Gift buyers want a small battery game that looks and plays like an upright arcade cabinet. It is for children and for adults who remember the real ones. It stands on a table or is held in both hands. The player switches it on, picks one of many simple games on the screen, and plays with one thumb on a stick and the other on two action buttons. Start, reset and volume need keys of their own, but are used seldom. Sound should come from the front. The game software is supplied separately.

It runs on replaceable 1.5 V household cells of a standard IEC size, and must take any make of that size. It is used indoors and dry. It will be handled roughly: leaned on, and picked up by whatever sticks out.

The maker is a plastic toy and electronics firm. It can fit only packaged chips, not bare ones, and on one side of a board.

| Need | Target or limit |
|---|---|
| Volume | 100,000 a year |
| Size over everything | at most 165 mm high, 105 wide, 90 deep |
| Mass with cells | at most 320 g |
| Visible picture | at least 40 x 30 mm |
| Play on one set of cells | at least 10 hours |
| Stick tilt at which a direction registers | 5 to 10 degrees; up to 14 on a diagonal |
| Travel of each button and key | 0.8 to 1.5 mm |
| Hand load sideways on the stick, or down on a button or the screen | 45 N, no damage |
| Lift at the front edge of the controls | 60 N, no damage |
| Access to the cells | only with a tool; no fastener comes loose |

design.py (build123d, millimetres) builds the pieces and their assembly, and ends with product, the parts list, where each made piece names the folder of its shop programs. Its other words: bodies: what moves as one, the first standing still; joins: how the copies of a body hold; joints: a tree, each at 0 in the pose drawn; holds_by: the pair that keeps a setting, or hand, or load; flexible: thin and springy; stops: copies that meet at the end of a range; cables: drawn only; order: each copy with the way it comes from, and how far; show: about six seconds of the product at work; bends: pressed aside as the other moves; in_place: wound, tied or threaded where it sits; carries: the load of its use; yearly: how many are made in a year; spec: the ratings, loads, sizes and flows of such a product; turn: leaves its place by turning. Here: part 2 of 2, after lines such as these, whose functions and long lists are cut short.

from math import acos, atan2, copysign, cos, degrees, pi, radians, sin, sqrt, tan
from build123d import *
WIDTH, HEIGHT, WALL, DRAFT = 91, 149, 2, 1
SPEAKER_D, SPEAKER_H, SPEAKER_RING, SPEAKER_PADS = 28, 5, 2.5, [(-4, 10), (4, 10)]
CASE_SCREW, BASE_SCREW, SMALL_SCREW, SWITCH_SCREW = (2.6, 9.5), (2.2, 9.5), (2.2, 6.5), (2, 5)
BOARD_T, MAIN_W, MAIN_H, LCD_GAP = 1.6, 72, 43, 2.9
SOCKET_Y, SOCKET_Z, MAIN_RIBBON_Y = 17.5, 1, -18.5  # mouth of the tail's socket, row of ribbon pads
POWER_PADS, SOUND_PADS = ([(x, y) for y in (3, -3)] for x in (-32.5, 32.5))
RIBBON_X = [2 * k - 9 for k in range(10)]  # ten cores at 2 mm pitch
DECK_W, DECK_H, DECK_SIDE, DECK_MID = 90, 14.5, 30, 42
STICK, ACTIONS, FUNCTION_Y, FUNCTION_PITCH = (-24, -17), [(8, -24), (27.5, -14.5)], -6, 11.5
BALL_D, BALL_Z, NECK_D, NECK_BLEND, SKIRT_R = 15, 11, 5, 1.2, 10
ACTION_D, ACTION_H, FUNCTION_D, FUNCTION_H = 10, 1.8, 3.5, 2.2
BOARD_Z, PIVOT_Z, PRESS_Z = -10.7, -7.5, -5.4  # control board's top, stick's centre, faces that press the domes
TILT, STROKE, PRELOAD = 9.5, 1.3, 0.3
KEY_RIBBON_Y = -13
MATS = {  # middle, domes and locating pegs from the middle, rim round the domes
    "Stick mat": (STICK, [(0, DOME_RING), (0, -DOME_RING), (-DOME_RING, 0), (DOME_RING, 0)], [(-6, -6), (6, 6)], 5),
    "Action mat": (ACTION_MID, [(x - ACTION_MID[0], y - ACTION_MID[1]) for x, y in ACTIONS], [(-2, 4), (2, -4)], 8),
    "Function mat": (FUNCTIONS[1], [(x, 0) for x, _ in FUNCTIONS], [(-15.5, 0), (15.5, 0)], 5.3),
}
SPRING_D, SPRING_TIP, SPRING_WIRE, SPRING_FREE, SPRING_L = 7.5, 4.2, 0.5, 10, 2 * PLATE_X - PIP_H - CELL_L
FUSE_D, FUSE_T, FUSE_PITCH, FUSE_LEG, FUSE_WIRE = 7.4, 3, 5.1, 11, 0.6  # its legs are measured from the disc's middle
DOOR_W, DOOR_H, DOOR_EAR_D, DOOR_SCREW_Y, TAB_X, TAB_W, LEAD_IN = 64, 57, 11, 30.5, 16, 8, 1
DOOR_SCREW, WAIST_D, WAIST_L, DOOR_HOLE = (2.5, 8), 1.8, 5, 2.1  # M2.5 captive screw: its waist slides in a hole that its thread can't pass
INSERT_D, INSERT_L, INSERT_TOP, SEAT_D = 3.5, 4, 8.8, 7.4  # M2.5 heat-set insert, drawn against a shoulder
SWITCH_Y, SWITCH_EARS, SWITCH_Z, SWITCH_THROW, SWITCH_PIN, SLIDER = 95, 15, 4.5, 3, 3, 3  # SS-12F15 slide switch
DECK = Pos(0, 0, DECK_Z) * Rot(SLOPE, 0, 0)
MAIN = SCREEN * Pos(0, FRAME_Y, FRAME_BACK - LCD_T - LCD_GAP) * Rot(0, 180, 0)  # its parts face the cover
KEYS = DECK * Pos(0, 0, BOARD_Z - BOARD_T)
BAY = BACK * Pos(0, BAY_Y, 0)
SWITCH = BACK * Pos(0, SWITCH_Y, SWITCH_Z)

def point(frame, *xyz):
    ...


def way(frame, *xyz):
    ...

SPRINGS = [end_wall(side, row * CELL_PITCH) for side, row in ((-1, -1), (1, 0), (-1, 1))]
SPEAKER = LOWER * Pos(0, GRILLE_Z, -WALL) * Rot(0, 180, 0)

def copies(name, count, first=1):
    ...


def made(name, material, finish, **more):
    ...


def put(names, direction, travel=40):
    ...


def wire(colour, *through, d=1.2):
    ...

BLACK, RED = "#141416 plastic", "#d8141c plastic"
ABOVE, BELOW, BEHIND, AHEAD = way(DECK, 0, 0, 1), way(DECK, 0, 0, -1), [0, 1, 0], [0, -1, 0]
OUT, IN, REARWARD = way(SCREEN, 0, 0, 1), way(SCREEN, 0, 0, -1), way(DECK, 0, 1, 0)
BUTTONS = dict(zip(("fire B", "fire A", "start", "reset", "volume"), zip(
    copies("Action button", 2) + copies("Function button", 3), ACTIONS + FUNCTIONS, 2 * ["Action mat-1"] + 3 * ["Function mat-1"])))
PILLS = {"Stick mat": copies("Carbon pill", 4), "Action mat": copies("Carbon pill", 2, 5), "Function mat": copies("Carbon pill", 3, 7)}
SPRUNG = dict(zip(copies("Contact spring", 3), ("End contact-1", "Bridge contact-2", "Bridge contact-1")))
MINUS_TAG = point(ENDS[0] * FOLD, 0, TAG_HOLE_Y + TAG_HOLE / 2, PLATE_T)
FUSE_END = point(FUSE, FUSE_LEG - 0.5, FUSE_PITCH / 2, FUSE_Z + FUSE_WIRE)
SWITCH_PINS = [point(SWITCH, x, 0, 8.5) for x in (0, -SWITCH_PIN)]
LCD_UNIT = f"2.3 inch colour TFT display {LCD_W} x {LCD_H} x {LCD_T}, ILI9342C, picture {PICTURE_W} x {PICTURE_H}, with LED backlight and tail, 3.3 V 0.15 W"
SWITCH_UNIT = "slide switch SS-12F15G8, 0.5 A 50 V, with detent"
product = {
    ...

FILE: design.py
    "pieces": {
        **made("Front shell", "ABS", BLACK), **made("Rear cover", "ABS", BLACK), **made("Battery door", "ABS", BLACK),
        **made("Deck", "ABS", BLACK), **made("Deck base", "ABS", BLACK), **made("Screen frame", "ABS", BLACK),
        **made("Stick", "PC-ABS", RED), **made("Ball top", "ABS", RED), **made("Action button", "ABS", RED), **made("Function button", "ABS", RED),
        **made("Stick mat", "silicone", "light grey rubber"), **made("Action mat", "silicone", "light grey rubber"), **made("Function mat", "silicone", "light grey rubber"),
        **made("Control board", "FR4", "green plastic"), **made("Main board", "FR4", "green plastic"),
        **made("Window", "PC", "clear"), **made("Screen film", "PET", "#2a3cb4 clear"), **made("Foam strip", "foam", "black foam"),
        **made("Screen label", "PET", BLACK), **made("Deck label", "PET", BLACK), **made("Apron label", "PET", BLACK), **made("Lower label", "PET", BLACK),
        **made("Bridge contact", "steel DC01", "nickel", set=True), **made("End contact", "steel DC01", "nickel", set=True),
        "Contact spring": {"bought": f"conical AA battery spring {SPRING_D} to {SPRING_TIP}, wire {SPRING_WIRE}, free length {SPRING_FREE}, 1.3 N/mm",
                           "material": "spring steel", "finish": "nickel", "grams": 0.15},
        "Carbon pill": {"bought": "contact pill 2.5 x 0.5, carbon-filled silicone", "material": "silicone", "finish": "black rubber"},
        "LCD": {"bought": LCD_UNIT, "material": "glass", "finish": "#1c2fa8 plastic", "grams": 12},
        "LCD tail": {"bought": LCD_UNIT, "finish": "orange plastic", "grams": 0.1, "flexible": True},
        "Speaker": {"bought": "speaker 28 mm, 32 ohm 0.5 W", "finish": "black plastic", "grams": 6},
        "Power switch": {"bought": SWITCH_UNIT, "finish": "zinc steel", "grams": 1},
        "Switch slider": {"bought": SWITCH_UNIT, "finish": "black plastic", "grams": 0.2},
        "Fuse": {"bought": f"resettable fuse, radial, disc {FUSE_D} x {FUSE_T}, pitch {FUSE_PITCH}, holds 0.9 A, trips at 1.8 A, 30 V, at most 0.22 ohm",
                 "finish": "orange plastic", "grams": 0.4},
        "Cell": {"bought": "CELL AA", "grams": 23},
        "Door screw": {"bought": f"captive pan head screw M{DOOR_SCREW[0]} x {DOOR_SCREW[1]}, waist {WAIST_D} x {WAIST_L}, cross recess", "finish": "zinc steel",
                       "threads": [{"male": True, "d": DOOR_SCREW[0], "pitch": 0.45, "from": [0, 0, -WAIST_L], "to": [0, 0, -DOOR_SCREW[1]]}]},
        "Door insert": {"bought": f"INSERT M{DOOR_SCREW[0]}x{INSERT_L}"},
        **{name: {"bought": "TAPPING {}x{}".format(*size)} for name, size in (
            ("Case screw", CASE_SCREW), ("Deck screw", CASE_SCREW), ("Base screw", BASE_SCREW), ("Frame screw", SMALL_SCREW),
            ("Board screw", SMALL_SCREW), ("Switch screw", SWITCH_SCREW))},
    },
    "bodies": {"case": ["Front shell-1"], "stick": ["Stick-1", "Ball top-1"], "slider": ["Switch slider-1"], **{name: [cap] for name, (cap, _, _) in BUTTONS.items()}},

    "joins": [
        # A die-cut tape border, hidden behind the shell's lap, sticks the window; the screen film's adhesive is low-tack and peels off
        ["Ball top-1", "Stick-1", "glue"], ["Speaker-1", "Front shell-1", "glue"], ["Window-1", "Screen frame-1", "glue"], ["Screen film-1", "Window-1", "glue"],
        ["Screen label-1", "Front shell-1", "glue"], ["Lower label-1", "Front shell-1", "glue"], ["Deck label-1", "Deck-1", "glue"], ["Apron label-1", "Deck-1", "glue"],
        *[[strip, "Main board-1", "glue"] for strip in copies("Foam strip", 2)],
        *[[f"{mat}-1", pill, "overmould"] for mat, pills in PILLS.items() for pill in pills],
        *[[f"{mat}-1", "Control board-1", "snap"] for mat in MATS],
        *[[spring, plate, "crimp"] for spring, plate in SPRUNG.items()],
        ["Battery door-1", "Rear cover-1", "snap"], ["Door insert-1", "Rear cover-1", "press"], ["Fuse-1", "Rear cover-1", "glue"],
        *[[plate, "Rear cover-1", "stake"] for plate in copies("Bridge contact", 2) + copies("End contact", 2)],
    ],
    "joints": [
        # Tilt and lean together stop at 12.5 degrees on a diagonal, where two contacts close
        {"name": "stick", "type": "ball", "on": "case", "moves": "stick", "at": point(DECK, *STICK, PIVOT_Z), "axis": ABOVE,
         "range": {"tilt": [-TILT, TILT], "lean": [-TILT, TILT], "turn": [-3.5, 3.5]}},
        *[{"name": name, "type": "slide", "on": "case", "moves": name, "at": point(DECK, *spot, 0), "axis": BELOW, "range": [0, STROKE]} for name, (_, spot, _) in BUTTONS.items()],
        {"name": "power", "type": "slide", "on": "case", "moves": "slider", "at": point(SWITCH, 0, 0, 0), "axis": [1, 0, 0], "range": [0, SWITCH_THROW],
         "holds_by": ["Switch slider-1", "Power switch-1"]},
    ],
    "stops": [
        # The caps end on silicone, which gives a little further under a hard press
        *[{"joint": name, "at": at, "between": [cap, other]} for name, (cap, _, mat) in BUTTONS.items() for at, other in ((0, "Deck-1"), (STROKE, mat))],
        *[{"joint": f"stick.{axis}", "at": at, "between": ["Stick-1", "Deck-1"]} for axis in ("tilt", "lean") for at in (-TILT, TILT)],
        *[{"joint": "power", "at": at, "between": ["Switch slider-1", "Power switch-1"]} for at in (0, SWITCH_THROW)],
    ],
    "bends": [["Stick mat-1", "Stick-1"], *[[mat, cap] for cap, _, mat in BUTTONS.values()]],
    # Ribbon and wires have slack, so that the main board and the cover can be soldered outside the shell
    "cables": [
        *[wire("grey", (point(KEYS, x, KEY_RIBBON_Y, 0), BELOW), (point(KEYS, x, KEY_RIBBON_Y + 3, -1.4), REARWARD), (point(KEYS, x, 3, -1.2), REARWARD),
               ([x, 8, 52], [0, 0, -1]), ([x, 8, 40], [0, 0, -1]), ([x, 11, 36], BEHIND), ([x, 14, 40], [0, 0, 1]), ([x, 14.5, 70], [0, 0, 1]),
               (point(MAIN, -x, MAIN_RIBBON_Y - 3, BOARD_T + 3), [0, 0, 1]), (point(MAIN, -x, MAIN_RIBBON_Y, BOARD_T), OUT), d=1.4) for x in RIBBON_X],
        wire("black", (MINUS_TAG, AHEAD), ([-36, 12, 45], [0, 0, 1]), ([-34, 24, 78], [0.4, 0.3, 1]), ([0, 25, 86], [1, 0, 0]), ([30, 25, 95], [0.4, 0, 1]), (point(MAIN, *POWER_PADS[1], BOARD_T), OUT)),
        wire("red", (FUSE_END, AHEAD), ([32, 15, 72], [0, 0.5, 1]), ([24, 21, 84], [-1, 0.1, 0.5]), ([6, 20.5, 89], [-1, 0, 0.5]), (SWITCH_PINS[0], [0, 0.3, 1])),
        wire("red", (SWITCH_PINS[1], [-0.5, 0, 1]), ([-12, 27, 120], [0, 0.1, 1]), ([10, 29, 136], [1, 0, 0]), ([28, 28, 118], [0.2, -0.2, -1]), (point(MAIN, *POWER_PADS[0], BOARD_T), OUT)),
        *[wire(colour, (point(SPEAKER, *pad, 3), BEHIND), ([x, 8, 48], [-0.5, 0.3, 1]), ([x, 14, 72], [0, 0.4, 1]), ([x, 24, 96], [0, 0, 1]), (point(MAIN, *to, BOARD_T), OUT), d=1)
          for colour, pad, to, x in zip(("red", "black"), SPEAKER_PADS, SOUND_PADS, (-25, -28))],
    ],
    "order": [
        # The pills lie in the mould and the mats are pressed over them; wires are soldered before the cover closes
        *[{"group": mat, "steps": [{"put": pills}, put(f"{mat}-1", ABOVE, 10)]} for mat, pills in PILLS.items()],
        {"group": "keys", "steps": [{"put": ["Control board-1"]}, *[put(f"@{mat}", ABOVE, 10) for mat in MATS]]},
        {"group": "deck", "steps": [
            {"put": ["Deck-1"]}, put("Deck label-1", ABOVE), put("Apron label-1", way(DECK, 0, -1, 0)),
            put(["Stick-1", *[cap for cap, _, _ in BUTTONS.values()]], BELOW),
            put("@keys", BELOW), put("Deck base-1", BELOW), put(copies("Base screw", 4), BELOW)]},
        {"group": "board", "steps": [{"put": ["Main board-1"]}, put(copies("Foam strip", 2), OUT)]},
        # The screen is built and tested on the bench; the tail is bent round the board and latched last
        {"group": "screen", "steps": [
            {"put": ["Screen frame-1"]}, put("Window-1", OUT), put("LCD-1", IN), put("@board", IN), put(copies("Board screw", 4), IN),
            {"put": ["LCD tail-1"], "in_place": "threaded"}]},
        *[{"group": plate, "steps": [{"put": [plate]}, put(spring, way(place, 0, 0, 1), 10)]} for (spring, plate), place in zip(SPRUNG.items(), SPRINGS)],
        {"group": "cover", "steps": [
            {"put": ["Rear cover-1"]}, put("Door insert-1", AHEAD), *[put(f"@{plate}", BEHIND) for plate in SPRUNG.values()], put("End contact-2", BEHIND), put("Fuse-1", AHEAD),
            put("Power switch-1, Switch slider-1", AHEAD), put(copies("Switch screw", 2), AHEAD)]},
        {"put": ["Front shell-1"]}, put("Screen label-1", OUT), put("Lower label-1", AHEAD),
        put("@deck", way(DECK, 0, -1, 0), 50), put(copies("Deck screw", 2), REARWARD, 50),
        put("@screen", BEHIND, 50), put(copies("Frame screw", 4), BEHIND),
        put("Speaker-1", BEHIND, 60), put("@cover", BEHIND, 60), put(copies("Case screw", 4), BEHIND, 60), put(copies("Cell", 3), BEHIND),
        {"put": ["Battery door-1"], "turn": {"at": point(BAY, 0, -DOOR_H / 2, -WALL), "axis": [-1, 0, 0], "angle": 35}, "path": [[0, 3, 3], [0, 30, 0]]},
        put("Door screw-1", BEHIND), put("Screen film-1", OUT), put("Ball top-1", ABOVE, 20),
    ],
    "show": [
        {"move": {"power": SWITCH_THROW}, "seconds": 0.3}, {"move": {"power": 0}, "seconds": 0.4}, {"light": True, "seconds": 0.5},
        *[{"move": move, "seconds": 0.45} for move in (
            {"stick.tilt": TILT}, {"stick.tilt": -TILT}, {"stick.tilt": 0, "start": STROKE}, {"start": 0, "stick.lean": TILT},
            {"fire A": STROKE}, {"fire A": 0, "stick.lean": -TILT}, {"fire B": STROKE}, {"fire B": 0, "stick.lean": 0},
            {"volume": STROKE}, {"volume": 0, "reset": STROKE}, {"reset": 0})],
    ],
    "carries": [{"on": ["Deck-1"], "newtons": 20}],
    "spec": {"size": [91, 79, 149], "grams": 280, "volts": 4.5, "watts": 0.8, "run_hours": 12,
             "loads": [{"on": "Ball top-1", "newtons": 50, "way": [1, 0, 0], "at": point(DECK, *STICK, BALL_Z)},
                       {"on": "Action button-1", "newtons": 50, "way": BELOW, "at": point(DECK, *ACTIONS[0], ACTION_H)},
                       {"on": "Deck-1", "newtons": 70, "way": ABOVE, "at": point(DECK, 0, 1 - DECK_MID, -DECK_H)}]},
}
